**Background**

We build belt-driven feed axes for a large maker of packaging machines, who reopens our prices every year. Each axis needs one 750 W AC servo motor, delivered with its timing pulley fitted. We take 60,000 a year. The motor's maker presses, winds, machines, moulds and assembles in house, and buys forgings, castings, extrusions, sintered parts, sheet metal, rubber, springs, magnets and electronics from the trade.

**Goals**

- 2.39 N m at 3000 rpm without a break, and 7.17 N m for a few seconds.
- 17-bit position feedback on one turn, sent to our drive over RS-485 at 5 V.
- 15,000 h of bearing life at 3000 rpm under a belt pull of 390 N. Thrust of up to 145 N, either way, comes only now and then.
- At most 2.5 kg with the pulley.
- A price of 85 euros in the first year, falling 3% a year.

**Constraints**

- Drive: 220 V three-phase, 4.2 A, and 13.5 A for seconds. The machine does the braking.
- Mounting: 80 mm servo flange, spigot 70 h7 and 3 high, four M6 cap screws on a 90 mm circle, put in from the motor's side.
- Shaft: 19 h6, 35 long, DIN 6885 key 6 x 6 x 25, M6 end hole, so that stock pulleys also fit.
- Belt: HTD 3M, 20 wide, 36 teeth on the motor, centre line 31.5 in front of the mounting face.
- Room: 115 behind the mounting face and 50 in front. Motors stand side by side at 90 centres. Connections may rise 20 above the body.
- Cables: power 7 mm across with four cores of 0.75 mm2, encoder 6 mm with two screened pairs. A fitter changes either without opening the motor, and earth connects first.
- IP65, insulation class F, air up to 40 C, bolted to a plate 250 square.

The designer's answer:

**What the belt and the room ask for**

2.39 N m at 314 rad/s is 751 W, so the rating is consistent. The pulley's pitch radius is 36 x 3 / 2π = 17.2 mm. Rated torque therefore pulls the belt with 139 N, but peak torque pulls with 417 N before any belt tension is added. That is above the 390 N that the brief allows on the shaft. Tooth count, peak torque and pull are all given, so I can't remove the conflict. I size for 390 N and report it.

The length behind the flange is the tight budget. Bearings, winding ends, connection board and encoder take about 65 mm, which leaves some 50 of the 115 for the active stack. With neodymium magnets a stack of 35.7 is enough: 2.39 N m on a bore of 48.6 is a shear of 18 kPa. Ferrite magnets are cheaper, but with about a third of the flux they would need a stack near 107 and a motor near 172 long. Neodymium stays, and the motor comes to 101.

**A body that is also the front bearing's seat**

The first choice is an extruded tube with two end shields, or a cup with its front cast on. The tube needs a second joint with its own seal and screws, and its front bearing sits in another piece than the stator. In a cup, stator seat and front bearing seat are both turned from the open rear end. At 60,000 a year the die is soon paid for, so the price settles it: housing and rear shield are die-cast in A380, turned, drilled and painted. In cast iron these two would grow from an estimated 0.45 kg to about 1.2 kg and take the motor past 2.5 kg.

A stator of 75 in a body 80 square leaves 2.5 of wall at the flats. The corners are channelled 14 deep so that the M6 screws go in from behind. A 10 mm head clears the channel's root by 0.1 as drawn, so there is no room for washers.

**Winding and rotor**

At ten poles, 3000 rpm is 250 Hz, so the laminations are 0.35 sheet. I take twelve teeth with one coil each. In a closed ring, a winding needle has to enter every slot through its 2.6 mouth and keep a lane free inside. Instead the yoke is sheared behind each slot up to a small hinge. The stack opens into a chain, is wound in neat layers, rolls shut and is welded. That holds 94 turns of 0.475 wire and winds faster, which the price needs. Two paths in parallel give 2.1 A / 0.177 mm2 = 11.9 A/mm2. That is hot, so the winding is potted in epoxy, which carries its heat to the wall. The stator is shrunk in with 0.09, of which 75 x 80 x 9.8e-6 = 0.06 is lost at 100 C and 0.03 remains.

I estimate 0.58 N m per ampere when warm, so 4.2 A gives 2.44 N m. At 13.5 A the iron saturates and I expect about 7.2, with almost nothing to spare.

The rotor carries two rows of ten magnets. Twelve teeth and ten poles cog 60 times a turn, every 6 degrees, so setting the rows 3 degrees apart cancels the main part. The laminations' poles stand 1.5 degrees off their key, and turning one stack over gives the other row without a second die. A stainless sleeve 0.2 thick holds the magnets and leaves a running gap of 0.5.

**Shaft and bearings**

The belt's centre is 41 in front of the front bearing's middle, and the bearings are 62 apart. 390 N becomes 390 x 103 / 62 = 648 N in front and 258 N behind. A thin 6804 with about 4 kN of rating would last (4000 / 648)^3 = 235 million turns, or 1,300 h. A 6004 with 9.4 kN lasts about 17,000 h. It is held both ways by shoulders and circlips and so takes the thrust. A 6002 floats in the rear shield against a wave washer, and an O-ring keeps its outer ring from creeping.

The shaft is C45, turned and ground. It is 19 across right up to the front bearing, and the seal runs on that. A step to 20 in front of the face would stop a stock pulley 4.5 short of it, and a step just behind the face would crowd the seal's lip. So the circlip is one for 19, in a groove of 18 against the bearing. Bending at the front bearing is 16.0 N m / 785 mm3 = 20 MPa, and in that groove 13.4 N m / 573 mm3 = 23 MPa before its notch effect. Even a notch factor of 4 makes that 92 MPa, and C45 bears about 250 in rotating bending. Peak torque adds 6 MPa of shear.

**Reading the angle**

An optical disc needs clean assembly and close alignment. A magnet on the shaft's tail under a sensor chip is more forgiving in both, costs less, and can deliver 17 bits. The magnet sits in a turned aluminium hub, 2.2 under a board in a moulded carrier. That carrier is piloted in the same shield as the rear bearing. A moulded cover closes the end.

**Connections that stay low**

Plugs on a side face would make the motor about 96 wide, too much for 90 centres, so they go on top. Upright round connectors stand some 40 high. I use flat plugs with sideways outlets, each held by two screws. Hoods, sockets and inserts are PBT-GF30, with the sockets moulded round bought pins and the inserts round bought sleeves with crown springs. Keyed noses enter before any contact meets, the sleeves lie 1.5 back, and the earth pin stands 1.2 higher than the phases. The power cable has an M12 gland; the encoder cable has a crimped ring behind a shoulder and a rubber bush.

Inside, three phase leads end in a keyed plug on the connection board, and the earth lead passes through the shield to a lug. The encoder's four leads lie in a loop, so the cover comes off with them attached.

**A pulley with a collar larger than its teeth**

The fixed belt line puts part of the teeth beyond the shaft's end, so the clamping screws must sit on the motor's side. A collar outside the belt would end at 58.5, past the 50 allowed, and its screws would miss the shaft. But a hob can't run out against a collar of 40 beside teeth of 33.6. So the core is cut from extruded toothed bar and bonded into a turned hub. Torque passes from the core straight into the key, at about 14 MPa under peak, and the bond doesn't carry it. The hub's face guides one edge of the belt and a staked flange the other. A cap screw's head would sweep a circle of 57.5 and could catch a hand, so an M5 x 10 set screw clamps the shaft: 9.5 + 10 = 19.5 ends inside the hub's radius of 20. A second set screw presses on the key. The shaft has no shoulder for the pulley, so these two hold it both ways. Tightened to 2 N m, each presses with about 2 N m / (0.2 x 5 mm) = 2000 N, which at a friction of 0.15 holds 300 N against the thrust of 145.

**Building and servicing it**

Laminations and end plates are stamped, and insulators, gland nut and collet moulded. The wound stator drops along a dowel into the hot housing and is potted round a mandrel. The front bearing and its circlip follow. The finished rotor enters from behind, and its circlip and the seal go in from the front. The seal slides on over a thin sleeve, as the keyway's edges would cut its lip. Then come power socket, shield, encoder, cover, plugs, and last the pulley. A forked gauge 1.5 thick, held between its hub and the spigot, sets it to the belt line: 3 + 1.5 + 16 + 11 = 31.5. The M2 holes under the power socket go through the wall, so silicone plugs keep the resin out of them. The wall differs across the top, so they need two lengths, 4 and 5, which must not be swapped. Seal, encoder, cover and plugs can be replaced; a potted stator can't.

**Check against the brief**

- Rated torque: to be tested; 2.44 N m estimated.
- Peak torque: to be tested; about 7.2 N m estimated, so the longer stack must bring a margin here too. The phase connector and contacts are 10 A types and carry 13.5 A only for seconds, which their makers have to confirm.
- Peak torque within 390 N of belt pull: missed. The belt alone pulls 417 N, so the drive must limit torque or the customer must accept short overloads.
- Bearing life: to be tested. The front bearing's fatigue life is 17,000 h by calculation, but grease that is sealed in for life may not last as long near 100 C. Both bearings need a polyurea grease for that heat, and its life must be worked out from the maker's chart. Thrust of 145 N: met, by shoulders and circlips both ways. The shaft circlip's ledge of 29 mm2 takes 5 MPa.
- 17-bit feedback: to be tested on the assembled encoder, over RS-485 at 5 V with the customer's drive.
- Length behind the face: met, 101. In front: met, 44.2 at the flange's rim.
- 90 centres: met, 80.2 over the label. Height of the connections: met, at most 16.4 over a corner of the gland's hexagon, as long as the power cable is led off level. The drawn one arches to about 32, and both cables are drawn through the place of the mounting plate, so low runs that turn aside short of it have still to be worked out.
- Flange, key, end hole and belt line: met as given, except that room for the M6 heads isn't shown. Plain ones have 0.1, which the casting's tolerance and the paint can use up. A knurled one may be 10.22 across, and then all but touches the channel. The channels must be cast deeper, by an amount to be worked out from those tolerances.
- Shaft of 19 h6, 35 long: met. It is 19 across over all 35 and on to the bearing. No shoulder keeps a pulley off the spigot, so a stock one must be set clear of it with a gauge, as ours is.
- Cables changed from outside, earth first: met.
- Mass: 2.18 kg estimated, to be weighed.
- IP65: to be tested.
- Heat: missed as it stands. Class F: to be tested. I expect a frame near 100 C on the given plate. That is the nitrile seal's limit, and its lip runs hotter still, so the seal must change to FKM, and remains a wearing part. It is also where the drive trips on the encoder's temperature, so there is no margin. A longer stack, within the 14 and 0.32 kg still free, must cut the losses; its length is to be worked out, and its magnets cost more. The winding has no sensor of its own, so the motor's manual must have the overload trip in the cabinet set at the rated 4.2 A to protect it. A frame that hot burns a hand, so the machine needs a vented guard over its motors.
- Price: not costed, so neither the 85 euros nor the yearly 3% is shown. Suppliers' quotes and our cycle times must settle both before release. Die-cast body, hinged stator, magnetic encoder and toothed bar serve it.

**Next**

The model that follows doesn't have the longer stack yet, nor the deeper channels, the FKM seal, the bearings' new grease and the low cable runs. That holds up its release, and so does what is to be agreed with the customer.

design.py (build123d, millimetres) builds the pieces and their assembly, and ends with product, the parts list, where each made piece names the folder of its shop programs. Its other words: bodies: what moves as one, the first standing still; joins: how the copies of a body hold; joints: a tree, each at 0 in the pose drawn; cables: drawn only; order: each copy with the way it comes from, and how far; show: about six seconds of the product at work; in_place: wound, tied or threaded where it sits; yearly: how many are made in a year; spec: the ratings, loads, sizes and flows of such a product; drives: what moves each axis; tolerances: datums, sizes and fits that matter, by piece. Part 1 of 3:

FILE: design.py
"""750 W AC servo motor, 80 mm flange, 3000 rpm, 2.39 N m, with a 17-bit encoder and a timing pulley.

Round pieces have the motor's axis as their z, which runs from the mounting face to the rear; y is up.
The connectors' pieces stand on their z = 0, with x toward the motor's rear.
"""
from functools import cache
from math import cos, hypot, radians, sin, tan

from build123d import *


# Body
FRAME = 80
CHANNEL, CHANNEL_R, EDGE_R = 14, 7.5, 1.5
STOCK = 0.4  # on machined faces of the castings
LEAD_IN = 0.4
COVER_SCREW_AT = (-35.2, 21)
SHIELD_SCREW_AT = (35.7, 21.7)  # outside the cover's O-ring
M3_CLEAR, M3_CORE = 3.4, 2.5

# Housing; its front is the 80 mm servo flange: spigot 70 h7, four holes on a circle of 90
HOUSING_L, FLANGE_T, FLANGE_R = 75, 8, 3
BOLT_CIRCLE, BOLT_D, BOLT_CHAMFER = 90, 6.6, 1
SPIGOT_D, SPIGOT_H = 69.98, 3
POCKET_DS, POCKET_DEPTH, POCKET_RIB = (45, 62), 2, 6
RELIEF_D, RELIEF_W = 92.6, 2.65
FRONT_WALL, BOSS_D, BOSS_END = 2.8, 48, 18.6
RIBS, RIB_T, RIB_H, CORE_DRAFT = 6, 2.5, 7, 0.55
SEAT_D, REGISTER_D, SEAT_END = 75, 75.4, 58
LOBE_THREAD, LOBE_DRILL = 11, 13.5

# Bearings (bore, outside, width), their circlips and the shaft seal
FRONT_BEARING, FRONT_BEARING_Z = (20, 42, 12), 3.5  # 6004
REAR_BEARING, REAR_BEARING_Z = (15, 32, 9), 67  # 6002
BORE_CLIP = (44.5, 1.85, 1.75)  # DIN 472: groove diameter, groove width, thickness
SHAFT_CLIP = (18, 1.3, 1.2)  # DIN 471, for 19
SEAL_D, SEAL_W = 30, 5
SEAL_STOP_D, BEARING_RELIEF_D = 28.6, 37
WAVE_H, WAVE_T, WAVE_W = 2, 0.4, 3.4  # as fitted; 3.8 high when free
BORE_CLIP_Z = FRONT_BEARING_Z + FRONT_BEARING[2]

# Stator: a chain of 12 hinged teeth, which is wound opened out and then rolled shut
SHEET, SHEETS, STACK_Z = 0.35, 102, 20.5
STACK = SHEET * SHEETS
STATOR_D, STATOR_BORE = SEAT_D + 0.09, 48.6  # shrink fit, of which 0.03 is left at 100 C
TEETH, TOOTH_W, TOOTH_ROOT, TOOTH_END = 12, 6, 25.8, 33
SLOT_MOUTH, SLOT_LIP, SLOT_R = 2.6, 25.1, 0.4
TOOTH_PITCH = 360 / TEETH
HINGE_R, HINGE_HOLE, SLIT_W = 36.8, 0.6, 0.02  # a sheared slit has no gap, but is drawn with one
PEG_R, PEG_D = 34.4, 1.4
BACK_GROOVE = (2.2, 1.5)  # behind each tooth, for its weld: width, depth
DOWEL, DOWEL_ANGLE, DOWEL_Z, DOWEL_TIP_R = (2, 4), 90 + TOOTH_PITCH / 2, 54.5, 36.6  # runs in one of the grooves, and clocks the stator
LINER_T, LINER_LAP, LINER_PLEAT = 0.25, 2.5, 1.5
WIRE_D, TURNS, COIL_GAP = 0.475, 94, 0.6  # in layers; 99 turns would fit
BAR_H, BAR_R, INNER_FLANGE, OUTER_FLANGE = LINER_LAP + 0.5, 0.5, (8, 6.5), (12, 8.2)  # insulator; flanges: width, height
COIL_PIN_AT, COIL_PIN_D, COIL_PIN_L, PIN_COLLAR, PIN_BOSS, PIN_DEPTH = (34.2, 2.2), 1, 8, (1.6, 0.5), (2.5, 7.4, 6.3), 3
COIL_PIN_HOLE, PIN_GRIP, WRAPS = COIL_PIN_D + 0.2, 0.01, 3
BOARD_T, BOARD_LIFT = 1.6, 9
STAR_BOARD_DS, STAR_NOTCH = (49.4, 73), (10.4, 31.8)  # notch under the socket: width, floor
FILL_HOLE_R, FILL_HOLE_D, FILL_HOLE_ANGLES = 32.5, 3, (0, 60, 180, 240, 300)
STAR_BOARD_Z = STACK_Z + STACK + BOARD_LIFT
RESIN_TOP, PORT_PLUG_L = STAR_BOARD_Z - 0.3, 5.3
SCREW_PLUG_L, SOCKET_SCREW_PLUG_L = 4, 5  # the wall is thicker at the socket's own screws
# The phase connector on that board stands clear of the resin, and is plugged from the rear
PHASE_PINS, PHASE_PITCH, PHASE_PIN_HOLE, PHASE_HEADER_R, PHASE_HEADER_ANGLE = "UVW", 5, 1.4, 28.3, 120
PHASE_NOSE, PHASE_WALL, PHASE_FLOOR, PHASE_BARB_Z = (4.8, 14), 0.8, 1.2, 5
PHASE_HEADER_H, PHASE_WIRE_H, PHASE_PLUG_H = 6.2, 8, 10

# Rotor: 10 poles in two skewed rows
POLES, SKEW = 10, 3
ROTOR_D, ROTOR_BORE, ROTOR_RIB = 41, 22, (1, 0.6)
ROTOR_KEY, ROTOR_KEYWAY = (2.9, 10.1), (3, 9.9)  # tab in the bore, and its groove in the shaft: width, from the axis
LIGHTENING_R, LIGHTENING_D = 15.8, 3.2
INTERLOCK_D, INTERLOCK_H, INTERLOCK_GRIP = 2, 0.2, 0.02
MAGNET_H, MAGNET_EDGE, MAGNET_LEAD_IN, GLUE = 3, 1.2, (0.4, 1), 0.04
CROWN_D = ROTOR_D + 2 * MAGNET_H
SLEEVE_BORE, SLEEVE_T, SLEEVE_LENGTH = CROWN_D + 0.2, 0.2, STACK - 0.4
PLATE_D, PLATE_BORE, PLATE_T = SLEEVE_BORE + 2 * SLEEVE_T, ROTOR_BORE - 0.03, 1

# Shaft: 19 h6 with a DIN 6885 key and an M6 end hole
SHAFT_D, SHAFT_OUT = 18.99, 35
KEY_W, KEY_L, KEY_FLOOR, KEY_ANGLE = 6, 25, 6, -24
KEYWAY_W = KEY_W - 0.02  # P9
END_THREAD, END_DRILL, END_CHAMFER = 20, 24, 0.6
FRONT_JOURNAL, REAR_JOURNAL = FRONT_BEARING[0] + 0.005, REAR_BEARING[0] + 0.005  # k5
COLLAR_D, ROTOR_SEAT_D, NECK_D = 25.5, ROTOR_BORE + 0.02, 19
TAIL_D, TAIL_Z, TAIL_END, TAIL_FLAT = 7.98, 76.5, 86.5, (3.5, 5.5)  # flat: from the axis, length

# Rear shield, from its joint with the housing
SHIELD_T = 4
REGISTER_L, REGISTER_ID, O_RING, O_GROOVE = 4.5, 69, (73, 1.5), (73.1, 2, -3.2)  # groove: root, width, start
DECK_D, DECK_H, WEB_T = O_RING[0], 2.5, 3.5
REAR_BOSS_D, PILOT_D, SHIELD_BOSS_R, EARTH_ANGLE = 39, 20, 26, 30
EARTH_WAY_R, EARTH_WAY_ANGLE, EARTH_WAY_D = 26.5, 72, 7  # lets the earth lug through to the deck
SINK_D, LUG_T, WASHER_T = 6.8, 0.8, 0.4
CREEP_RING, CREEP_GROOVE = (31.5, 1.5), (34.4, 2, -4.5)  # keeps the floating bearing's ring from turning
DECK_Z = SHIELD_T + DECK_H
REAR_FLOOR = REAR_BEARING_Z + REAR_BEARING[2] + WAVE_H - HOUSING_L
REAR_BOSS_END = REAR_BEARING_Z - HOUSING_L - 0.5

# Encoder
HUB_D, HUB_L, HUB_BORE_L, HUB_VENT, HUB_SCREW_Z, SENSOR_MAGNET = 15, 9.5, 6, 4, 3.4, (6, 2.5)
CARRIER_H, CARRIER_T, CARRIER_D, CARRIER_LIP, PILOT_L = 10.7, 2, 39, 1.2, 2
ENCODER_D, POST_R, POST_ANGLE, HEADER_Y = 36, 14.2, 30, 13.7
ENCODER_PINS, ENCODER_PITCH, ENCODER_PLUG_END = ("A", "B", "GND", "+5V"), 1.25, (4.2, 1.6)  # JST GH: the nets of its pins 1 to 4; where the leads enter
TAPPING_PILOT, TAPPING_CLEAR = 1.8, 2.4

# Encoder cover
MOTOR_L = 101
COVER_Z = HOUSING_L + SHIELD_T
COVER_L = MOTOR_L - COVER_Z
COVER_TAPER, COVER_EDGE_RS = 0.4, (2, 4)
RECESS_R, RECESS_L = 4.1, 10  # one at each corner
COVER_WALL, COVER_BORE, COVER_DRAFT, SOCKET_SINK = 2, DECK_D + 0.4, 0.6, 0.9
COVER_RING_SEAT, COVER_WASHER = (76.8, 1.15), (7, 3.2, 0.5)
LOBE_POCKET, SCREW_POCKET = [(38.1, 12.5), (38.1, 24.1), (31.9, 24.1)], [(-38.3, 11), (-34.9, 17.9), (-38.3, 17.9)]
PLUG_RIB_W, PLUG_RIB_Y, PLUG_PILOT_L = 4.4, 6.1, 7.5

# Both connectors: the plug's keyed nose enters the socket's pocket before any contact meets, and its sleeves lie back out of a finger's reach
PIN_D, PIN_UP, EARTH_PIN_UP, POCKET_FLOOR = 1, 4, 5.2, 2
CONTACT_D, CUP_BORE, CUP_L, PIN_TAIL = 1.6, 1.2, 1.6, POCKET_FLOOR + 2.3
SLEEVE_L, SLEEVE_DEPTH, SLEEVE_RECESS, FUNNEL_DS = 8.2, 4.2, 1.5, (1.6, 1.4)
SHELL_D, SHELL_BORE, SHELL_MOUTH, SHELL_LIP = 1.7, 1.5, 1.3, 0.2  # the sleeve's rigid shell stands clear of the pin
LEAVES, LEAF_ANGLE, LEAF_T, LEAF_GRIP, LEAF_CREST_Z = 6, 40, 0.1, 0.04, 1.4  # its crown spring of beryllium copper
CONTACT_POSITION = 0.1  # the zone in which each pin and sleeve is moulded in
NOSE_PLAY, NOSE_GAP, INSERT_PLAY = 0.15, 0.1, 0.05
PLATE_R, BLEND_R = 1, 0.3
CORD, GROOVE_W, GROOVE_H, STRETCH = 1.2, 1.5, 0.91, 0.2  # each O-ring is stretched round its groove's inner wall

# Power connector, about its port
POWER_X, POWER_PLATE_T = 65.2, 2.7
POWER_PORT_D, POWER_SPIGOT_L, POWER_SINK, SHROUD_H = 12, 2.2, 1.5, 5
POWER_CONTACTS = {"PE": (-3.3, 0), "U": (0.5, -3.5), "V": (0.5, 0), "W": (0.5, 3.5)}
POWER_BAY = (-5.2, -1.2)
NOSE_OUT, HEAD_OUT, SHROUD_OUT, ROOM_OUT = 1.6, 2.3, 2.65, 2.8  # beyond the contacts' triangle
POWER_SCREWS, POWER_CLEAR = [(-4.2, -8.2), (-4.2, 8.2)], 2.3
POWER_SOCKET_SCREWS, POWER_SINK_D = [(-4.2, -12.3), (-4.2, 12.3)], 4.6
POWER_PLATE = [(-14.2, -11.6), (-4.8, -15.8), (8.8, -11.8), (8.8, 5), (5.7, 11.2), (-4.8, 15.8), (-14.2, 11.6), (-6.6, 7.1), (-15.1, -7.5)]
POWER_SKIRT = [(-13.9, -11.3), (-4.7, -15), (5.5, -10.5), (5.5, 10.5), (-4.7, 15), (-13.9, 9.5)]
POWER_BLOCK, POWER_BLOCK_AT, POWER_SKIRT_H, POWER_H = (17.6, 19.4), (-3.5, -0.3), 6.3, 13.3
POWER_MOUTH, POWER_ANGLE, POWER_BARREL, POWER_BEVEL, POWER_NOTCH = (-18.9, 4.3, 6.3), 150, (16, 13), (1.1, 3), 6.2
BARREL_FOOT = (8.7, 2.3)  # the barrel reaches down in front of the socket: length, depth
HOOD_WALL = 1.3

# Gland, from the power hood's mouth: the nut's cone shuts the collet's claws, and the collet squeezes the ring
GLAND_D, GLAND_L, GLAND_RIBS, GLAND_HEX, GLAND_HEX_L, GLAND_GAP, POWER_CABLE_D = 13.2, 6.3, 20, 12.8, 5, 0.7, 7  # the gap is spare travel
GLAND_THREAD, GLAND_PITCH, GLAND_DEPTH, GLAND_RELIEF = 12, 1, 5.3, (10.7, 1.5)
GLAND_TAP, GLAND_DRILL, GLAND_BORE, GLAND_BORE_L, JACKET_IN = 6.2, 10.2, POWER_CABLE_D + 0.3, 14.6, 12.5
CONE_D, CONE_ANGLE = 9.2, 10  # at the nut's tip
CLAWS, CLAW_L, CLAW_SLIT, CLAW_BITE, COLLET_T = 6, 4, 1, 0.3, 1
GLAND_RING = (GLAND_THREAD - GLAND_PITCH, POWER_CABLE_D - 0.2, 4.5)  # free: outside, bore, length; a tenth more than its room

# Encoder connector, about its port
SIGNAL_X, SIGNAL_PLATE_T, SIGNAL_ANGLE, SIGNAL_SCREW_R = 89, 1.8, 138, 8  # its outlet is turned to pass the power plug
SIGNAL_PORT_D, SIGNAL_SINK, SIGNAL_NOSE_D, SIGNAL_FLAT = 9, 6, 6.7, 2.45
SIGNAL_CONTACTS = {"A": (1, 1.45), "+5V": (1, -1.45), "B": (-1.35, 1.2), "GND": (-1.35, -1.2)}
SIGNAL_SOCKET_SCREWS, SIGNAL_SINK_D = [(5.5, -6.2), (-5.5, 6.2)], 3.9
SIGNAL_PLATE = [(-8.2, -6.6), (-5.5, -9), (8.2, -9), (8.2, 7), (5.5, 9), (-8.2, 9)]
SIGNAL_SKIRT = [*SIGNAL_PLATE[:-1], (-2, 9), (-8.2, 2)]
SIGNAL_BLOCK = [(-1.5, -8.7), (7.8, -8.7), (7.8, 1), (1.5, 8.6), (-4.2, 6.4), (-7.6, 2.2), (-7.6, -2)]
SIGNAL_SKIRT_H, SIGNAL_H, SIGNAL_BARREL, SIGNAL_BEVEL, SIGNAL_NOTCH = 4.8, 9.1, (11, 13), (1, 1.2), 5.2
SIGNAL_ROOM, LID_D, LID_T, LID_LAP = (7.9, 8.5, 8.1), 12, 1, 0.6  # room: width, reach, height
CRIMP_AF, CRIMP_L, CRIMP_BORE = 6.6, 3, 5.5  # as crimped
BUSH_D, BUSH_DEPTH, SIGNAL_CABLE_D = 7.3, 3.5, 6

# Pulley: HTD 3M, 36 teeth, from its hub's rear face
PULLEY_TEETH, PULLEY_D, GROOVE_DEPTH, GROOVE_R, TIP_R = 36, 33.6, 1.2, 0.9, 0.3
PULLEY_BORE, PULLEY_KEYWAY, PULLEY_KEYWAY_W, BELT_W = 19, 12.3, KEY_W + 0.03, 22
PULLEY_HUB_D, PULLEY_HUB_L, PULLEY_SEAT_D, PULLEY_SCREW_Z, PULLEY_CLEAR = 40, 16, 30, -10.9, 5.3
STAKE_SEAT_D, STAKE_D, STAKE_H = 27.4, 28.4, 0.6
RIM_D, RIM_BORE, RIM_T, RIM_FLAT_D, RIM_DISH, RIM_KNEE = 40, STAKE_SEAT_D + 0.05, 1, 34, 12, 4
PULLEY_SCREW_L, PULLEY_Z = 10, -4.5  # a forked gauge between hub and spigot sets the belt line
TEETH_END = -PULLEY_HUB_L - BELT_W

# Labels: length, height, and the middle along the motor and above its axis
NAMEPLATE, CAUTION, LABEL_T, LABEL_R = (42, 26.5, 30.5, 0), (15, 25, 76.5, -3), 0.2, 1


def polar(r, angle):
    return r * cos(radians(angle)), r * sin(radians(angle))


def turned(point, angle):
    x, y = point
    return x * cos(radians(angle)) - y * sin(radians(angle)), x * sin(radians(angle)) + y * cos(radians(angle))


COVER_SCREWS, SHIELD_SCREWS = [[turned(at, 90 * k) for k in range(4)] for at in (COVER_SCREW_AT, SHIELD_SCREW_AT)]
BOLT_HOLES = [polar(BOLT_CIRCLE / 2, 45 + 90 * k) for k in range(4)]
CARRIER_SCREWS = [(SHIELD_BOSS_R, 0), (-SHIELD_BOSS_R, 0)]
EARTH_STUD = polar(SHIELD_BOSS_R, EARTH_ANGLE)
POSTS = [polar(POST_R, POST_ANGLE + 120 * k) for k in range(3)]
EARTH_WAY = polar(EARTH_WAY_R, EARTH_WAY_ANGLE)
SIGNAL_SCREWS = [polar(SIGNAL_SCREW_R, SIGNAL_ANGLE + side) for side in (90, -90)]
TOOTH_PINS = [(COIL_PIN_AT[0], side * COIL_PIN_AT[1]) for side in (-1, 1)]
COIL_PINS = [turned(at, TOOTH_PITCH * k) for k in range(TEETH) for at in TOOTH_PINS]
FILL_HOLES = [polar(FILL_HOLE_R, angle) for angle in FILL_HOLE_ANGLES]
LIGHTENING_HOLES, PLATE_HOLES = [[polar(LIGHTENING_R, SKEW / 2 + 360 / POLES * (k + half)) for k in range(POLES)] for half in (0, 0.5)]
INTERLOCKS = PLATE_HOLES[::2]
# Each net's place across its header, from pin 1 on; the leads and the boards both take it from here
PHASE_WAYS = {net: (k - 1) * PHASE_PITCH for k, net in enumerate(PHASE_PINS)}
ENCODER_WAYS = {net: (1.5 - k) * ENCODER_PITCH for k, net in enumerate(ENCODER_PINS)}
PHASE_PADS = {net: turned((PHASE_HEADER_R, way), PHASE_HEADER_ANGLE) for net, way in PHASE_WAYS.items()}
DOWEL_AT = Plane((*polar(DOWEL_TIP_R, DOWEL_ANGLE), DOWEL_Z), x_dir=(0, 0, 1), z_dir=(*polar(1, DOWEL_ANGLE), 0))
POWER_OUTLET = Plane(POWER_MOUTH, x_dir=(*polar(1, POWER_ANGLE + 90), 0), z_dir=(*polar(1, POWER_ANGLE), 0))
SIGNAL_OUTLET = Plane((*polar(SIGNAL_BARREL[1], SIGNAL_ANGLE), SIGNAL_H / 2), x_dir=(*polar(1, SIGNAL_ANGLE + 90), 0), z_dir=(*polar(1, SIGNAL_ANGLE), 0))
ON_Z = (Align.CENTER, Align.CENTER, Align.MIN)
UNDER_Z = (Align.CENTER, Align.CENTER, Align.MAX)


def on_top(z, height=FRAME / 2):
    """A connector's frame on top of the body."""
    return Plane((0, height, z), x_dir=(0, 0, 1), z_dir=(0, 1, 0))


def half_section(corners, rounds=None):
    """Half section of a round piece from its (diameter, z) corners; rounds gives some of them a radius."""
    with BuildSketch(Plane.XZ) as section:
        Polygon(*[(d / 2, z) for d, z in corners], align=None)
        for k, r in (rounds or {}).items():
            fillet(section.vertices().sort_by_distance((corners[k][0] / 2, corners[k][1]))[0], r)
    return section.sketch


def rounded_polygon(corners, r):
    with BuildSketch() as outline:
        Polygon(*corners, align=None)
        fillet(outline.vertices(), r)
    return outline.sketch


def drafted(outline, start, end, angle=0.5):
    """An outline that lies at the height start, and narrows toward the height end."""
    with BuildPart() as block:
        with BuildSketch(Plane.XY.offset(start)):
            add(outline)
        extrude(amount=end - start, dir=(0, 0, 1))
        draft(block.faces().sort_by(Axis.Z)[1:-1], Plane.XY.offset(start), angle if end > start else -angle)
    return block.part


def drafted_block(corners, r, height):
    """A polygon with round corners, standing on z = 0, with a degree of draft."""
    return drafted(rounded_polygon(corners, r), 0, height, 1)


def body_outline(inset=0, edge_r=EDGE_R):
    """The body's square with its four corner channels."""
    with BuildSketch() as outline:
        Rectangle(FRAME - 2 * inset, FRAME - 2 * inset)
        with GridLocations(FRAME, FRAME, 2, 2):
            RectangleRounded(2 * (CHANNEL + inset), 2 * (CHANNEL + inset), CHANNEL_R + inset, mode=Mode.SUBTRACT)
        fillet([v for v in outline.vertices() if max(abs(v.X), abs(v.Y)) > FRAME / 2 - inset - 0.01], edge_r)
    return outline.sketch


def tapped_hole(d, core, thread, drilled):
    """A blind tapped hole under z = 0, with the drill's point."""
    point = core / 2 / tan(radians(70))
    with BuildPart() as hole:
        revolve(half_section([(0, 0), (d, 0), (d, -thread), (core, -thread), (core, -drilled), (0, -drilled - point)]))
    return hole.part


# Housing

SEAL_Z = SEAL_W - SPIGOT_H
SPIGOT_PROFILE = [(SPIGOT_D - 2 * LEAD_IN, -SPIGOT_H), (SPIGOT_D, LEAD_IN - SPIGOT_H), (SPIGOT_D, 0)]
SEAL_BORE = [(SEAL_D + 2 * LEAD_IN, -SPIGOT_H), (SEAL_D, 2 * LEAD_IN - SPIGOT_H), (SEAL_D, SEAL_Z), (SEAL_STOP_D, SEAL_Z), (SEAL_STOP_D, FRONT_BEARING_Z)]
STATOR_SEAT = [(REGISTER_D + 0.8, HOUSING_L), (REGISTER_D, HOUSING_L - 1), (REGISTER_D, SEAT_END + 0.6), (SEAT_D, SEAT_END), (SEAT_D, STACK_Z)]
BEARING_SEAT = [(FRONT_BEARING[1] + 2 * LEAD_IN, BOSS_END), (FRONT_BEARING[1], BOSS_END - LEAD_IN), (FRONT_BEARING[1], FRONT_BEARING_Z)]


def cored_d(z):
    """The stator's room, as cast."""
    return REGISTER_D - 0.5 - 2 * (HOUSING_L + STOCK - z) * tan(radians(CORE_DRAFT))


@cache
def housing_casting():
    rear, face, relief = HOUSING_L + STOCK, -SPIGOT_H - STOCK, FRONT_BEARING_Z - 0.5
    mouth, floor = cored_d(rear), cored_d(FRONT_WALL)
    with BuildPart() as casting:
        with BuildSketch(Plane.XY.offset(-STOCK)):
            RectangleRounded(FRAME, FRAME, FLANGE_R)
        extrude(amount=FLANGE_T + STOCK)
        extrude(body_outline(), amount=rear)
        revolve(half_section([(0, 0), (SPIGOT_D + 1.2, 0), (SPIGOT_D + 0.8, face), (0, face)]))
        # Stator room round the bearing boss
        revolve(half_section([(0, rear), (mouth, rear), (floor, FRONT_WALL), (BOSS_D + 1, FRONT_WALL), (BOSS_D, BOSS_END + STOCK),
                              (FRONT_BEARING[1] - 0.6, BOSS_END + STOCK), (FRONT_BEARING[1] - 1.6, FRONT_BEARING_Z + STOCK),
                              (BEARING_RELIEF_D + 0.8, FRONT_BEARING_Z + STOCK), (BEARING_RELIEF_D - 1, relief), (SEAL_STOP_D - 0.6, relief), (SEAL_STOP_D - 1.2, face), (0, face)],
                             {2: 1.5, 3: 1.5, 6: 0.8}), mode=Mode.SUBTRACT)
        with BuildSketch(Plane.XY.offset(FRONT_WALL - 0.5)):
            with PolarLocations((BOSS_D + floor) / 4, RIBS):
                Rectangle((floor - BOSS_D) / 2 + 2, RIB_T + 0.4)
        extrude(amount=RIB_H + 0.5, taper=3)
        # Three pockets in the spigot's face
        with BuildSketch(Plane.XY.offset(face)) as pockets:
            Circle(POCKET_DS[1] / 2)
            Circle(POCKET_DS[0] / 2, mode=Mode.SUBTRACT)
            with PolarLocations(SPIGOT_D / 4, 3, 90):
                Rectangle(SPIGOT_D / 2, POCKET_RIB, mode=Mode.SUBTRACT)
            fillet(pockets.vertices(), 1)
        extrude(amount=POCKET_DEPTH + STOCK, taper=8, mode=Mode.SUBTRACT)
        fillet(casting.edges().filter_by_position(Axis.Z, POCKET_DEPTH - SPIGOT_H - 0.01, POCKET_DEPTH - SPIGOT_H + 0.01), 0.6)
        with Locations(*[(*at, -STOCK) for at in BOLT_HOLES]):
            Cone(BOLT_D / 2 - 0.2, BOLT_D / 2 - 0.6, FLANGE_T + STOCK, align=ON_Z, mode=Mode.SUBTRACT)
    return casting.part


def make_housing():
    with BuildPart() as housing:
        add(housing_casting())
        # Turned: mounting face, spigot and seal bore; stator seat, bearing seat, circlip groove; relief behind the flange
        revolve(half_section([(0, -SPIGOT_H - 1), (2 * FRAME, -SPIGOT_H - 1), (2 * FRAME, 0), *SPIGOT_PROFILE[::-1], *SEAL_BORE, *BEARING_SEAT[::-1],
                              (BOSS_D + 4, BOSS_END), (BOSS_D + 4, STACK_Z), *STATOR_SEAT[::-1], (2 * FRAME, HOUSING_L), (2 * FRAME, HOUSING_L + 1), (0, HOUSING_L + 1)]), mode=Mode.SUBTRACT)
        with Locations((0, 0, BORE_CLIP_Z)):
            Cylinder(BORE_CLIP[0] / 2, BORE_CLIP[1], align=ON_Z, mode=Mode.SUBTRACT)
        revolve(half_section([(RELIEF_D, FLANGE_T), (2 * FRAME, FLANGE_T), (2 * FRAME, FLANGE_T + RELIEF_W), (RELIEF_D, FLANGE_T + RELIEF_W)]), mode=Mode.SUBTRACT)
        with Locations(*[Pos(*at) * Rot(180, 0, 0) for at in BOLT_HOLES]):
            CounterSinkHole(BOLT_D / 2, BOLT_D / 2 + BOLT_CHAMFER, FLANGE_T + 1, counter_sink_angle=90)
        with Locations(*[(*at, HOUSING_L) for at in COVER_SCREWS + SHIELD_SCREWS]):
            add(tapped_hole(3, M3_CORE, LOBE_THREAD, LOBE_DRILL), mode=Mode.SUBTRACT)
        # Port and M2 holes for the power socket and its plug; the stator's dowel lies under the socket too
        with BuildSketch(on_top(POWER_X)):
            Circle(POWER_PORT_D / 2)
            with Locations(*POWER_SCREWS, *POWER_SOCKET_SCREWS):
                Circle(1)
        extrude(amount=-5.5, mode=Mode.SUBTRACT)
        with Locations(DOWEL_AT):
            Cylinder(DOWEL[0] / 2, 2 * DOWEL[1], align=ON_Z, mode=Mode.SUBTRACT)
    return housing.part


# Rear shield

REGISTER_PROFILE = [(REGISTER_D - 0.04 - 2 * LEAD_IN, -REGISTER_L), (REGISTER_D - 0.04, LEAD_IN - REGISTER_L), (REGISTER_D - 0.04, 0)]
DECK_PROFILE = [(DECK_D - 2 * LEAD_IN, DECK_Z), (DECK_D, DECK_Z - LEAD_IN), (DECK_D, SHIELD_T)]
REAR_SEAT = [(REAR_BEARING[1] + 2 * LEAD_IN, REAR_BOSS_END), (REAR_BEARING[1] + 0.01, REAR_BOSS_END + LEAD_IN), (REAR_BEARING[1] + 0.01, REAR_FLOOR),
             (PILOT_D, REAR_FLOOR), (PILOT_D, DECK_Z)]


@cache
def shield_casting():
    web, top, ring, boss = DECK_Z - WEB_T, DECK_Z + STOCK, -REGISTER_L - STOCK, REAR_BOSS_END - STOCK
    with BuildPart() as casting:
        with BuildSketch(Plane.XY.offset(-STOCK)):
            add(body_outline())
        extrude(amount=SHIELD_T + 2 * STOCK, taper=1)
        revolve(half_section([(0, top), (DECK_D + 0.8, top), (DECK_D + 1.2, SHIELD_T), (REGISTER_D + 1.2, 0), (REGISTER_D + 0.8, ring), (0, ring)]))
        with BuildSketch(Plane.XY.offset(boss)):
            Circle(REAR_BOSS_D / 2)
        extrude(amount=ring - boss, taper=-2)
        wide = REAR_BOSS_D + 2 * (web - boss) * tan(radians(2))
        revolve(half_section([(REAR_BOSS_D, boss), (wide, web), (REGISTER_ID - 5, web), (REGISTER_ID - 0.5, 0), (REGISTER_ID, ring), (REGISTER_ID, boss)], {1: 1.5, 2: 1.5, 3: 1.5}), mode=Mode.SUBTRACT)
        revolve(half_section([(0, boss), (REAR_BEARING[1] - 0.6, boss), (REAR_BEARING[1] - 1.6, REAR_FLOOR - STOCK), (PILOT_D - 0.6, REAR_FLOOR - STOCK), (PILOT_D - 1.2, top), (0, top)], {2: 0.8}), mode=Mode.SUBTRACT)
        # Bosses for the encoder carrier and the earth lug
        with Locations(*CARRIER_SCREWS, EARTH_STUD):
            Cone(3.3, 3.7, web + 1, align=ON_Z)
    return casting.part


def make_rear_shield():
    with BuildPart() as shield:
        add(shield_casting())
        revolve(half_section([(0, REAR_BOSS_END - 1), (2 * FRAME, REAR_BOSS_END - 1), (2 * FRAME, 0), *REGISTER_PROFILE[::-1], (REAR_BOSS_D + 4, -REGISTER_L), (REAR_BOSS_D + 4, REAR_BOSS_END),
                              *REAR_SEAT, *DECK_PROFILE, (2 * FRAME, SHIELD_T), (2 * FRAME, DECK_Z + 1), (0, DECK_Z + 1)]), mode=Mode.SUBTRACT)
        root, width, start = O_GROOVE
        revolve(half_section([(root, start), (FRAME, start), (FRAME, start + width), (root, start + width)]), mode=Mode.SUBTRACT)
        with Locations((0, 0, CREEP_GROOVE[2])):
            Cylinder(CREEP_GROOVE[0] / 2, CREEP_GROOVE[1], align=ON_Z, mode=Mode.SUBTRACT)
        with Locations(*[(*at, SHIELD_T) for at in SHIELD_SCREWS]):
            CounterSinkHole(M3_CLEAR / 2, SINK_D / 2, counter_sink_angle=90)
        with Locations(*COVER_SCREWS):
            Hole(M3_CLEAR / 2)
        with Locations(*CARRIER_SCREWS, EARTH_STUD):
            Hole(1.5)
        with Locations((*EARTH_WAY, DECK_Z)):
            CounterSinkHole(EARTH_WAY_D / 2, EARTH_WAY_D / 2 + LEAD_IN, WEB_T + 1, counter_sink_angle=90)
    return shield.part


# Encoder cover

def corner_pads(r):
    """What lies within r of a cover screw, and from there out past its lobe's corner."""
    with BuildSketch() as pads:
        with PolarLocations(0, 4):
            with Locations((COVER_SCREW_AT[0] - 5, COVER_SCREW_AT[1] + 5)):
                RectangleRounded(10 + 2 * r, 10 + 2 * r, r)
    return pads.sketch


SIGNAL_PORT = on_top(SIGNAL_X - COVER_Z, FRAME / 2 - SOCKET_SINK)
SEAT_Z = COVER_L - RECESS_L


@cache
def cover_room():
    depth, (seat_d, seat_h) = COVER_L - COVER_WALL, COVER_RING_SEAT
    with BuildPart() as room:
        revolve(half_section([(0, 0), (seat_d, 0), (seat_d, seat_h), (COVER_BORE, seat_h), (COVER_BORE - 2 * (depth - seat_h) * tan(radians(COVER_DRAFT)), depth), (0, depth)], {4: 0.8}))
        with BuildSketch(Plane.XY.offset(SEAT_Z - COVER_WALL)):
            add(corner_pads(RECESS_R + 1.6))
        extrude(amount=RECESS_L + 1, taper=-1, mode=Mode.SUBTRACT)
        # Two ribs take the screws of socket and plug in blind holes
        with BuildSketch(Plane.XY.offset(DECK_H + 0.1)):
            with Locations(*[(side * PLUG_RIB_Y, FRAME / 2 - SOCKET_SINK) for side in (1, -1)]):
                RectangleRounded(PLUG_RIB_W, 2 * (PLUG_PILOT_L + 1.2), 1.5)
        extrude(amount=COVER_L, taper=-COVER_DRAFT, mode=Mode.SUBTRACT)
        # The lobes are cored from the joint
        with PolarLocations(0, 4):
            add(drafted_block(LOBE_POCKET, 1.2, depth))
            add(drafted_block(SCREW_POCKET, 0.8, SEAT_Z - COVER_WALL))
    return room.part


def cover_port():
    """The socket's shallow seat, its port with the O-ring's step, and the screws' pilot holes."""
    with BuildPart() as port:
        with BuildSketch(SIGNAL_PORT):
            offset(rounded_polygon(SIGNAL_PLATE, PLATE_R), 0.15)
        extrude(amount=SOCKET_SINK + 0.5)
        with Locations(SIGNAL_PORT):
            Cylinder(SIGNAL_PORT_D / 2, PLUG_PILOT_L + 2, align=UNDER_Z)
            Cylinder(SIGNAL_PORT_D / 2 + GROOVE_W - 0.1, GROOVE_H, align=UNDER_Z)
            with Locations(*SIGNAL_SCREWS, *SIGNAL_SOCKET_SCREWS):
                Cylinder(TAPPING_PILOT / 2, PLUG_PILOT_L, align=UNDER_Z)
    return port.part


def make_encoder_cover():
    with BuildPart() as cover:
        for z, inset, edge_r in zip((0, COVER_L), (0, COVER_TAPER), COVER_EDGE_RS):
            with BuildSketch(Plane.XY.offset(z)):
                add(body_outline(inset, edge_r))
        loft(ruled=True)
        fillet(cover.edges().group_by(Axis.Z)[-1], 0.8)
        with BuildSketch(Plane.XY.offset(SEAT_Z)):
            add(corner_pads(RECESS_R))
        extrude(amount=RECESS_L + 1, taper=-1, mode=Mode.SUBTRACT)
        add(cover_room(), mode=Mode.SUBTRACT)
        with Locations(*COVER_SCREWS):
            Cone(M3_CLEAR / 2 + 0.12, M3_CLEAR / 2, SEAT_Z, align=ON_Z, mode=Mode.SUBTRACT)
        add(cover_port(), mode=Mode.SUBTRACT)
    return cover.part


# Stator

def slot_corners():
    """One slot about the x axis, from its mouth in the bore and back."""
    half = [(STATOR_BORE / 2 - 1.5, -SLOT_MOUTH / 2), (SLOT_LIP, -SLOT_MOUTH / 2), *[turned((u, TOOTH_W / 2), -TOOTH_PITCH / 2) for u in (TOOTH_ROOT, TOOTH_END)]]
    return [*half, (TOOTH_END / cos(radians(TOOTH_PITCH / 2)), 0), *[(x, -y) for x, y in half[::-1]]]


def slot_outline():
    return rounded_polygon(slot_corners(), SLOT_R)


def make_stator_lamination():
    """The yoke is sheared behind each slot, up to a hinge at the rim; behind the last slot the hinge is notched out, and that groove is welded after winding."""
    with BuildPart() as lamination:
        with BuildSketch():
            Circle(STATOR_D / 2)
            Circle(STATOR_BORE / 2, mode=Mode.SUBTRACT)
            with PolarLocations(0, TEETH, TOOTH_PITCH / 2):
                add(slot_outline(), mode=Mode.SUBTRACT)
            with PolarLocations(HINGE_R, TEETH, TOOTH_PITCH / 2):
                Circle(HINGE_HOLE / 2, mode=Mode.SUBTRACT)
                Rectangle(HINGE_R - TOOTH_END, SLIT_W, align=(Align.MAX, Align.CENTER), mode=Mode.SUBTRACT)
            with PolarLocations(STATOR_D / 2, 1, -TOOTH_PITCH / 2):
                Rectangle(STATOR_D - 2 * HINGE_R, HINGE_HOLE, mode=Mode.SUBTRACT)
            with PolarLocations(PEG_R, TEETH):
                Circle(PEG_D / 2, mode=Mode.SUBTRACT)
            with PolarLocations(STATOR_D / 2, TEETH):
                SlotOverall(2 * BACK_GROOVE[1], BACK_GROOVE[0], mode=Mode.SUBTRACT)
        extrude(amount=SHEET)
    return lamination.part


@cache
def make_slot_liner():
    """It stands out of both ends of the stack and laps the insulators. A pleat bridges the hinge while the core is open."""
    slot = slot_outline()
    with BuildPart() as liner:
        with BuildSketch(Plane.XY.offset(-LINER_LAP)):
            add(slot)
            offset(slot, -LINER_T, mode=Mode.SUBTRACT)
            Rectangle(2 * SLOT_LIP + 2, SLOT_MOUTH + 0.8, mode=Mode.SUBTRACT)
            with Locations((TOOTH_END / cos(radians(TOOTH_PITCH / 2)) - LINER_T + 0.05, 0)):
                Rectangle(LINER_PLEAT, 2 * LINER_T, align=(Align.MAX, Align.CENTER))
        extrude(amount=STACK + 2 * LINER_LAP)
    return liner.part


@cache
def make_end_insulator():
    """For one end of the tooth on +x."""
    (tip_w, tip_h), (back_w, back_h), (boss_t, boss_w, boss_h) = INNER_FLANGE, OUTER_FLANGE, PIN_BOSS
    tip = [(STATOR_BORE / 2 + 0.1, -tip_w / 2), (SLOT_LIP + 0.1, -tip_w / 2), (TOOTH_ROOT - 0.05, -TOOTH_W / 2 - 0.05)]
    with BuildPart() as insulator:
        with BuildSketch(Plane.YZ.offset(SLOT_LIP)) as bar:
            Rectangle(TOOTH_W, BAR_H, align=(Align.CENTER, Align.MIN))
            fillet(bar.vertices().group_by(Axis.Y)[-1], BAR_R)
        extrude(amount=PEG_R - SLOT_LIP)
        # Flanges that keep the coil on its tooth, and the boss for its pins
        with BuildSketch():
            Polygon(*tip, *[(x, -y) for x, y in tip[::-1]], align=None)
        extrude(amount=tip_h, taper=0.5)
        with BuildSketch():
            with Locations(*[(TOOTH_END + 0.65, side * (back_w + boss_w - 0.6) / 4) for side in (1, -1)]):
                Rectangle(1.2, (back_w - boss_w + 0.6) / 2)
        extrude(amount=back_h, taper=0.5)
        with BuildSketch():
            with Locations((TOOTH_END + boss_t / 2, 0)):
                Rectangle(boss_t, boss_w)
        extrude(amount=boss_h, taper=0.5)
        with Locations(*[(*at, boss_h) for at in TOOTH_PINS]):
            Hole((COIL_PIN_D - PIN_GRIP) / 2, PIN_DEPTH)
        with Locations((PEG_R, 0)):
            Cylinder(PEG_D / 2 - 0.05, 1.5, align=UNDER_Z)
    return insulator.part


COIL_WINDOW, COIL_WINDOW_R = (TOOTH_W + 2 * LINER_T + 0.04, STACK + 2 * BAR_H), 0.6
COIL_ENDS = (TOOTH_ROOT + 0.3, TOOTH_END - 0.3)


@cache
def coil_outside():
    with BuildPart() as coil:
        for u in COIL_ENDS:
            build = u * tan(radians(TOOTH_PITCH / 2)) - COIL_GAP / 2 - COIL_WINDOW[0] / 2
            with BuildSketch(Plane.YZ.offset(u)):
                RectangleRounded(COIL_WINDOW[0] + 2 * build, COIL_WINDOW[1] + 2 * build, build + COIL_WINDOW_R)
        loft(ruled=True)
    return coil.part


def make_coil():
    """The turns round the tooth on +x, with both ends wrapped round their pins."""
    boss_top = STACK / 2 + PIN_BOSS[2]
    with BuildPart() as coil:
        add(coil_outside())
        with BuildSketch(Plane.YZ):
            RectangleRounded(*COIL_WINDOW, COIL_WINDOW_R)
        extrude(amount=TOOTH_END, mode=Mode.SUBTRACT)
        with BuildSketch(Plane.YZ.offset(COIL_ENDS[1])):
            with Locations(*[(y, boss_top + 1) for _, y in TOOTH_PINS]):
                Circle(WIRE_D / 2)
        extrude(amount=COIL_PIN_AT[0] - COIL_PIN_D / 2 - WIRE_D / 2 - COIL_ENDS[1])
        with BuildSketch(Plane.XY.offset(boss_top)):
            with Locations(*TOOTH_PINS):
                Circle(COIL_PIN_D / 2 + WIRE_D)
                Circle(COIL_PIN_D / 2 + 0.02, mode=Mode.SUBTRACT)
        extrude(amount=WRAPS * WIRE_D)
    return coil.part


def make_pin(d, length):
    with BuildPart() as pin:
        Cylinder(d / 2, length, align=ON_Z)
        chamfer(pin.edges().filter_by(GeomType.CIRCLE), 0.2)
    return pin.part


def make_coil_pin():
    """Its collar's top, which carries the board, lies at z = 0."""
    with BuildPart() as pin:
        with Locations((0, 0, PIN_BOSS[2] - PIN_DEPTH - BOARD_LIFT)):
            add(make_pin(COIL_PIN_D, COIL_PIN_L))
        Cylinder(PIN_COLLAR[0] / 2, PIN_COLLAR[1], align=UNDER_Z)
    return pin.part


def star_board_outline():
    with BuildSketch() as outline:
        Circle(STAR_BOARD_DS[1] / 2)
        Circle(STAR_BOARD_DS[0] / 2, mode=Mode.SUBTRACT)
        with Locations((0, STAR_NOTCH[1] + 5)):
            RectangleRounded(STAR_NOTCH[0], 10, 1, mode=Mode.SUBTRACT)
    return outline.sketch


def make_connection_board():
    with BuildPart() as board:
        extrude(star_board_outline(), amount=BOARD_T)
        with Locations(*[turned(at, TOOTH_PITCH / 2) for at in COIL_PINS]):
            Hole(COIL_PIN_HOLE / 2)
        with Locations(*FILL_HOLES):
            Hole(FILL_HOLE_D / 2)
        with Locations(*PHASE_PADS.values()):
            Hole(PHASE_PIN_HOLE / 2)
    return board.part


def phase_nose(grow=0.0):
    """The plug's section; two bevels let it in one way only."""
    with BuildSketch() as nose:
        Rectangle(PHASE_NOSE[0] + 2 * grow, PHASE_NOSE[1] + 2 * grow)
        chamfer(nose.vertices().group_by(Axis.X)[-1], 1.2)
    return nose.sketch


def make_phase_header():
    """A shroud round three pins, with a window in each long wall for the plug's barbs."""
    with BuildPart() as header:
        Box(PHASE_NOSE[0] + 2 * PHASE_WALL, PHASE_NOSE[1] + 2 * PHASE_WALL, PHASE_HEADER_H, align=ON_Z)
        with BuildSketch(Plane.XY.offset(PHASE_FLOOR)):
            add(phase_nose(0.05))
        extrude(amount=PHASE_HEADER_H, mode=Mode.SUBTRACT)
        with Locations((0, 0, PHASE_BARB_Z + 0.05)):
            Box(2 * PHASE_NOSE[0], 2.4, 1.4, align=UNDER_Z, mode=Mode.SUBTRACT)
        with GridLocations(0, PHASE_PITCH, 1, len(PHASE_PINS)):
            Cylinder(PHASE_PIN_HOLE / 2 - 0.15, BOARD_T + 0.2, align=UNDER_Z)
    return header.part


def make_phase_plug():
    """Its leads leave sideways, toward -x."""
    side = PHASE_NOSE[0] / 2
    with BuildPart() as plug:
        with BuildSketch(Plane.XY.offset(PHASE_FLOOR)):
            add(phase_nose())
        extrude(amount=PHASE_PLUG_H - PHASE_FLOOR)
        chamfer(plug.edges().group_by(Axis.Z)[0], LEAD_IN)
        with BuildSketch(Plane.XZ):
            Polygon((side, PHASE_BARB_Z - 1.2), (side + 0.35, PHASE_BARB_Z), (-side - 0.35, PHASE_BARB_Z), (-side, PHASE_BARB_Z - 1.2), align=None)
        extrude(amount=1, both=True)
    return plug.part

def make_potting():
    """Resin, dosed under vacuum through the board's holes to just under the board. It locks the stator to the ribs, leads heat to the wall, and shuts the M2 holes from inside.
    A plain mandrel of the stator's bore seals on the turned end of the bearing boss, and draws out to the rear."""
    play, rear = 2 * GLUE, STACK_Z + STACK
    floor, wall = FRONT_WALL + play, REGISTER_D - play
    stator = Pos(0, 0, STACK_Z) * Rot(0, 0, TOOTH_PITCH / 2)
    insulator, coil, liner, slot = make_end_insulator(), coil_outside(), make_slot_liner(), slot_outline()
    with BuildPart() as resin:
        revolve(half_section([(STATOR_BORE, STACK_Z), (STATOR_BORE, BOSS_END), (BOSS_D + 2 * play, BOSS_END), (BOSS_D + 1 + 2 * play, floor),
                              (cored_d(floor) - 2 * play, floor), (cored_d(STACK_Z) - 2 * play, STACK_Z)], {3: 1.5, 4: 1.5}))
        with Locations((0, 0, FRONT_WALL)):
            with PolarLocations(SEAT_D / 2, RIBS):
                Box(SEAT_D - BOSS_D, RIB_T + 0.5, RIB_H + play, align=ON_Z, mode=Mode.SUBTRACT)
        revolve(half_section([(STATOR_BORE, rear), (SEAT_D - play, rear), (SEAT_D - play, SEAT_END), (wall, SEAT_END + 0.6), (wall, RESIN_TOP), (STATOR_BORE, RESIN_TOP)]))
        with BuildSketch(Plane(stator)):
            with PolarLocations(0, TEETH, TOOTH_PITCH / 2):
                add(slot)
            Circle(STATOR_BORE / 2, mode=Mode.SUBTRACT)
        extrude(amount=STACK)
        with Locations(stator):
            with PolarLocations(0, TEETH, TOOTH_PITCH / 2):
                add(liner, mode=Mode.SUBTRACT)
            with PolarLocations(0, TEETH):
                with Locations((0, 0, STACK / 2)):
                    add(coil, mode=Mode.SUBTRACT)
                with Locations(Rot(180, 0, 0), Pos(0, 0, STACK)):
                    add(insulator, mode=Mode.SUBTRACT)
                with Locations((COIL_PIN_AT[0] - 0.3, 0, STACK + PIN_BOSS[2])):  # round the wrapped pins
                    Box(PIN_BOSS[0] + 0.2, PIN_BOSS[1] - 0.8, BOARD_LIFT, align=ON_Z, mode=Mode.SUBTRACT)
                with Locations(*[(*at, STACK + PIN_BOSS[2]) for at in TOOTH_PINS]):
                    Cylinder(COIL_PIN_D / 2 + play, PIN_DEPTH, align=UNDER_Z, mode=Mode.SUBTRACT)
        # Silicone plugs pass right through the wall, and keep the port and all four M2 threads free
        with Locations(on_top(POWER_X)):
            Cylinder(POWER_PORT_D / 2, PORT_PLUG_L, align=UNDER_Z, mode=Mode.SUBTRACT)
            with Locations(*POWER_SCREWS):
                Cylinder(1, SCREW_PLUG_L, align=UNDER_Z, mode=Mode.SUBTRACT)
            with Locations(*POWER_SOCKET_SCREWS):
                Cylinder(1, SOCKET_SCREW_PLUG_L, align=UNDER_Z, mode=Mode.SUBTRACT)
    return resin.part


# Rotor

FRONT_CLIP_Z = FRONT_BEARING_Z - SHAFT_CLIP[1]
COLLAR_END, ROTOR_END = STACK_Z - PLATE_T, STACK_Z + STACK + PLATE_T
KEY_END = KEY_L - SHAFT_OUT


def shaft_profiles(stock=0.0):
    """The shaft from its output end to the collar, and from its tail to the collar, with stock on the ground diameters."""
    out, front, seat, rear = (d + 2 * stock for d in (SHAFT_D, FRONT_JOURNAL, ROTOR_SEAT_D, REAR_JOURNAL))
    return ([(SHAFT_D - 1.6, -SHAFT_OUT), (out, 0.8 + stock - SHAFT_OUT), (out, FRONT_BEARING_Z), (front - 0.5, FRONT_BEARING_Z), (front, FRONT_BEARING_Z + 0.6), (front, BORE_CLIP_Z), (COLLAR_D, BORE_CLIP_Z), (COLLAR_D, COLLAR_END)],
            [(TAIL_D - 1, TAIL_END), (TAIL_D, TAIL_END - 0.5), (TAIL_D, TAIL_Z), (REAR_JOURNAL - 1, TAIL_Z), (rear, TAIL_Z - 0.5 - stock), (rear, REAR_BEARING_Z), (NECK_D, REAR_BEARING_Z),
             (NECK_D, ROTOR_END + 2), (ROTOR_SEAT_D - 0.8, ROTOR_END + 2), (seat, ROTOR_END + 1), (seat, COLLAR_END), (COLLAR_D, COLLAR_END)])


def key_outline(width):
    """One end square, one round, on the keyway's floor."""
    with BuildSketch(Plane.YZ.offset(KEY_FLOOR)) as outline:
        with Locations((0, -SHAFT_OUT)):
            Rectangle(width, KEY_L - width / 2, align=(Align.CENTER, Align.MIN))
        with Locations((0, KEY_END - width / 2)):
            Circle(width / 2)
    return outline.sketch


def make_shaft():
    front, rear = shaft_profiles()
    with BuildPart() as shaft:
        revolve(half_section([(0, -SHAFT_OUT), *front, *rear[-2::-1], (0, TAIL_END)]))
        revolve(half_section([(SHAFT_CLIP[0], FRONT_CLIP_Z), (COLLAR_D, FRONT_CLIP_Z), (COLLAR_D, FRONT_BEARING_Z), (SHAFT_CLIP[0], FRONT_BEARING_Z)]), mode=Mode.SUBTRACT)
        with Locations(Pos(0, 0, -SHAFT_OUT) * Rot(180, 0, 0)):
            add(tapped_hole(6, 5, END_THREAD, END_DRILL), mode=Mode.SUBTRACT)
            Cone(3, 3 + END_CHAMFER, END_CHAMFER, align=UNDER_Z, mode=Mode.SUBTRACT)
        extrude(key_outline(KEYWAY_W), amount=KEY_W, mode=Mode.SUBTRACT)
        with BuildSketch(Plane.YZ.offset(ROTOR_KEYWAY[1])):
            with Locations((0, (COLLAR_END + ROTOR_END + 4) / 2)):
                SlotCenterToCenter(ROTOR_END + 4 - COLLAR_END, ROTOR_KEYWAY[0], rotation=90)
        extrude(amount=COLLAR_D, mode=Mode.SUBTRACT)
        with Locations((TAIL_FLAT[0], 0, TAIL_END)):
            Box(2, TAIL_D, TAIL_FLAT[1], align=(Align.MIN, Align.CENTER, Align.MAX), mode=Mode.SUBTRACT)
    return shaft.part


def make_key():
    with BuildPart() as key:
        extrude(key_outline(KEY_W), amount=KEY_W)
        chamfer(key.faces().sort_by(Axis.X)[-1].edges(), 0.25)
    return key.part


def keyed_bore(d):
    with BuildSketch() as bore:
        Circle(d / 2)
        with Locations((ROTOR_KEY[1], 0)):
            Rectangle(d, ROTOR_KEY[0], align=(Align.MIN, Align.CENTER), mode=Mode.SUBTRACT)
    return bore.sketch


def make_rotor_lamination():
    """Half-sheared pegs lock the sheets into stacks in the die. The poles stand half the skew off the key, so a stack that is turned over gives the other row."""
    with BuildPart() as lamination:
        with BuildSketch():
            Circle(ROTOR_D / 2)
            with PolarLocations(ROTOR_D / 2, POLES, SKEW / 2 + 180 / POLES):
                RectangleRounded(2 * ROTOR_RIB[1], ROTOR_RIB[0], 0.2)
            add(keyed_bore(ROTOR_BORE), mode=Mode.SUBTRACT)
            with Locations(*LIGHTENING_HOLES):
                Circle(LIGHTENING_D / 2, mode=Mode.SUBTRACT)
        extrude(amount=SHEET)
        with Locations(*INTERLOCKS):
            Cylinder(INTERLOCK_D / 2, SHEET + INTERLOCK_H, align=ON_Z)
            Cylinder((INTERLOCK_D - INTERLOCK_GRIP) / 2, INTERLOCK_H, align=ON_Z, mode=Mode.SUBTRACT)
    return lamination.part


def make_rotor_end_plate():
    """Its rim stops the sleeve; its holes take the last sheet's pegs, and balancing putty."""
    with BuildPart() as plate:
        with BuildSketch():
            Circle(PLATE_D / 2)
            add(keyed_bore(PLATE_BORE), mode=Mode.SUBTRACT)
            with Locations(*PLATE_HOLES):
                Circle(LIGHTENING_D / 2, mode=Mode.SUBTRACT)
        extrude(amount=PLATE_T)
    return plate.part


def make_rotor_magnet():
    seat, side = ROTOR_D / 2 + GLUE, -ROTOR_RIB[0] / 2 - GLUE
    (x0, y0), (x1, y1) = [turned((r, side), 180 / POLES) for r in (seat, seat + MAGNET_EDGE)]
    with BuildPart() as magnet:
        with BuildSketch():
            with BuildLine():
                ThreePointArc((x0, -y0), (seat, 0), (x0, y0))
                Line((x0, y0), (x1, y1))
                ThreePointArc((x1, y1), (CROWN_D / 2, 0), (x1, -y1))
                Line((x1, -y1), (x0, -y0))
            make_face()
        extrude(amount=STACK / 2)
        # Lead-in for the sleeve at both ends of the crown
        drop, run = MAGNET_LEAD_IN
        for end, way in ((0, 1), (STACK / 2, -1)):
            revolve(half_section([(CROWN_D - 2 * drop, end), (CROWN_D + 2 * drop, end), (CROWN_D + 2 * drop, end + way * 2 * run)]), mode=Mode.SUBTRACT)
    return magnet.part


def make_magnet_sleeve():
    """It slides over the magnets with 0.1 a side for adhesive."""
    with BuildPart() as sleeve:
        Cylinder(SLEEVE_BORE / 2 + SLEEVE_T, SLEEVE_LENGTH, align=ON_Z)
        Hole(SLEEVE_BORE / 2)
    return sleeve.part


# Bearings, clips and seals

def make_bearing_rings(bore, outside, width):
    """Inner ring; outer ring with its seals, balls and cage."""
    split, race = bore + 0.32 * (outside - bore), outside - 0.26 * (outside - bore)
    with BuildPart() as inner:
        revolve(half_section([(bore, 0.3), (bore + 0.6, 0), (split, 0), (split, width), (bore + 0.6, width), (bore, width - 0.3)]))
    with BuildPart() as outer:
        revolve(half_section([(split + 0.4, 0.4), (race, 0.4), (race, 0), (outside - 0.6, 0), (outside, 0.3), (outside, width - 0.3), (outside - 0.6, width),
                              (race, width), (race, width - 0.4), (split + 0.4, width - 0.4)]))
    return inner.part, outer.part


def make_circlip(groove_d, thickness, width, lug):
    """A tapered ring in its groove: width is positive on a shaft and negative in a bore."""
    r, way = groove_d / 2, 1 if width > 0 else -1
    inner, outer = [((0, 0), r), ((-0.25 * width, 0), r + 0.75 * width)][::way]
    with BuildPart() as clip:
        with BuildSketch():
            with Locations(outer[0]):
                Circle(outer[1])
            with Locations(inner[0]):
                Circle(inner[1], mode=Mode.SUBTRACT)
            with Locations(*[polar(r + way * (lug / 2 + 0.1), side * 40 * lug / r) for side in (1, -1)]):
                Circle(lug / 2)
                Circle(lug / 4, mode=Mode.SUBTRACT)
            with Locations((r, 0)):
                Rectangle(3 * lug, 0.5 * lug, mode=Mode.SUBTRACT)
        extrude(amount=thickness)
    return clip.part


def make_wave_washer():
    with BuildPart() as wave:
        for k in range(13):
            lift = (WAVE_H - WAVE_T) / 2 * (1 - cos(radians(30 * k)))
            with BuildSketch(Plane.XZ.rotated((0, 0, 10 * k))):
                with Locations(((REAR_BEARING[1] - WAVE_W) / 2 - 0.3, lift + WAVE_T / 2)):
                    Rectangle(WAVE_W, WAVE_T)
        loft()
    with BuildPart() as washer:
        with PolarLocations(0, 3):
            add(wave.part)
    return washer.part


def make_shaft_seal():
    """Its lip is drawn 0.1 into the shaft."""
    lip = SHAFT_D - 0.2
    with BuildPart() as seal:
        revolve(half_section([(SEAL_D - 0.6, 0), (SEAL_D, 0.3), (SEAL_D, SEAL_W), (27.6, SEAL_W), (27.2, 1.8), (24, 1.8), (23.4, 4.4), (21.4, 4.4), (lip, 3.4), (lip, 3.1), (21.6, 1.8),
                              (19.4, 0.6), (19.4, 0.2), (23, 0.2), (23.6, 0.7), (25.4, 0.7), (26, 0)]))
    return seal.part


def make_o_ring(bore, cord):
    with BuildPart() as ring:
        Torus((bore + cord) / 2, cord / 2)
    return ring.part


# Encoder

HUB_BORE = [(8.6, 0), (8, 0.3), (8, HUB_BORE_L), (HUB_VENT, HUB_BORE_L)]
HUB_POCKET = [(SENSOR_MAGNET[0] + 0.65, HUB_L), (SENSOR_MAGNET[0] + 0.05, HUB_L - 0.3), (SENSOR_MAGNET[0] + 0.05, HUB_L - SENSOR_MAGNET[1]), (HUB_VENT, HUB_L - SENSOR_MAGNET[1])]


def make_magnet_hub():
    with BuildPart() as hub:
        revolve(half_section([*HUB_BORE, *HUB_POCKET[::-1], (HUB_D - 0.6, HUB_L), (HUB_D, HUB_L - 0.3), (HUB_D, 0.3), (HUB_D - 0.6, 0)]))
        with BuildSketch(Plane.YZ):
            with Locations((0, HUB_SCREW_Z)):
                Circle(1.5)
        extrude(amount=HUB_D, mode=Mode.SUBTRACT)
    return hub.part


def make_encoder_carrier():
    top, bore = CARRIER_H + CARRIER_LIP, PILOT_D - 3.4
    with BuildPart() as carrier:
        revolve(half_section([(bore, -PILOT_L), (PILOT_D - 0.8, -PILOT_L), (PILOT_D - 0.22, LEAD_IN - PILOT_L), (PILOT_D - 0.22, 0), (CARRIER_D, 0), (CARRIER_D - 0.4, top), (ENCODER_D + 0.4, top), (ENCODER_D + 0.2, CARRIER_H),
                              (CARRIER_D - 4.4, CARRIER_H), (CARRIER_D - 4.8, CARRIER_T), (bore + 0.2, CARRIER_T)], {9: 0.8}))
        with BuildSketch():
            SlotCenterToCenter(2 * SHIELD_BOSS_R, 8)
            Circle(CARRIER_D / 2 - 1, mode=Mode.SUBTRACT)
        extrude(amount=CARRIER_T, taper=1)
        with Locations(*CARRIER_SCREWS):
            Hole(M3_CLEAR / 2)
        with Locations(*POSTS):
            Cone(2.3, 2.1, CARRIER_H, align=ON_Z)
        with BuildSketch():
            with PolarLocations(POST_R + 2.5, 3, POST_ANGLE):
                Rectangle(3, 1.4)
        extrude(amount=CARRIER_H - 1, taper=1)
        with Locations(*[(*at, CARRIER_H) for at in POSTS]):
            Hole(TAPPING_PILOT / 2, 6)
    return carrier.part


def make_encoder_board():
    with BuildPart() as board:
        Cylinder(ENCODER_D / 2, BOARD_T, align=ON_Z)
        with Locations(*POSTS):
            Hole(TAPPING_CLEAR / 2)
    return board.part


def make_encoder_header():
    """JST GH, four ways, mouth to +y."""
    with BuildPart() as header:
        Box(8.25, 4.05, 4.25, align=ON_Z)
        with Locations((0, 0.525, 0.5)):
            Box(5.29, 3, 2.24, align=ON_Z, mode=Mode.SUBTRACT)
    return header.part


def make_encoder_lead_plug():
    with BuildPart() as plug:
        with Locations((0, 0.525, 0.52)):
            Box(5.25, 3, 2.2, align=ON_Z)
        with Locations((0, ENCODER_PLUG_END[0], 0.1)):
            Box(6.25, ENCODER_PLUG_END[0] - 2.025, 4.15, align=(Align.CENTER, Align.MAX, Align.MIN))
    return plug.part
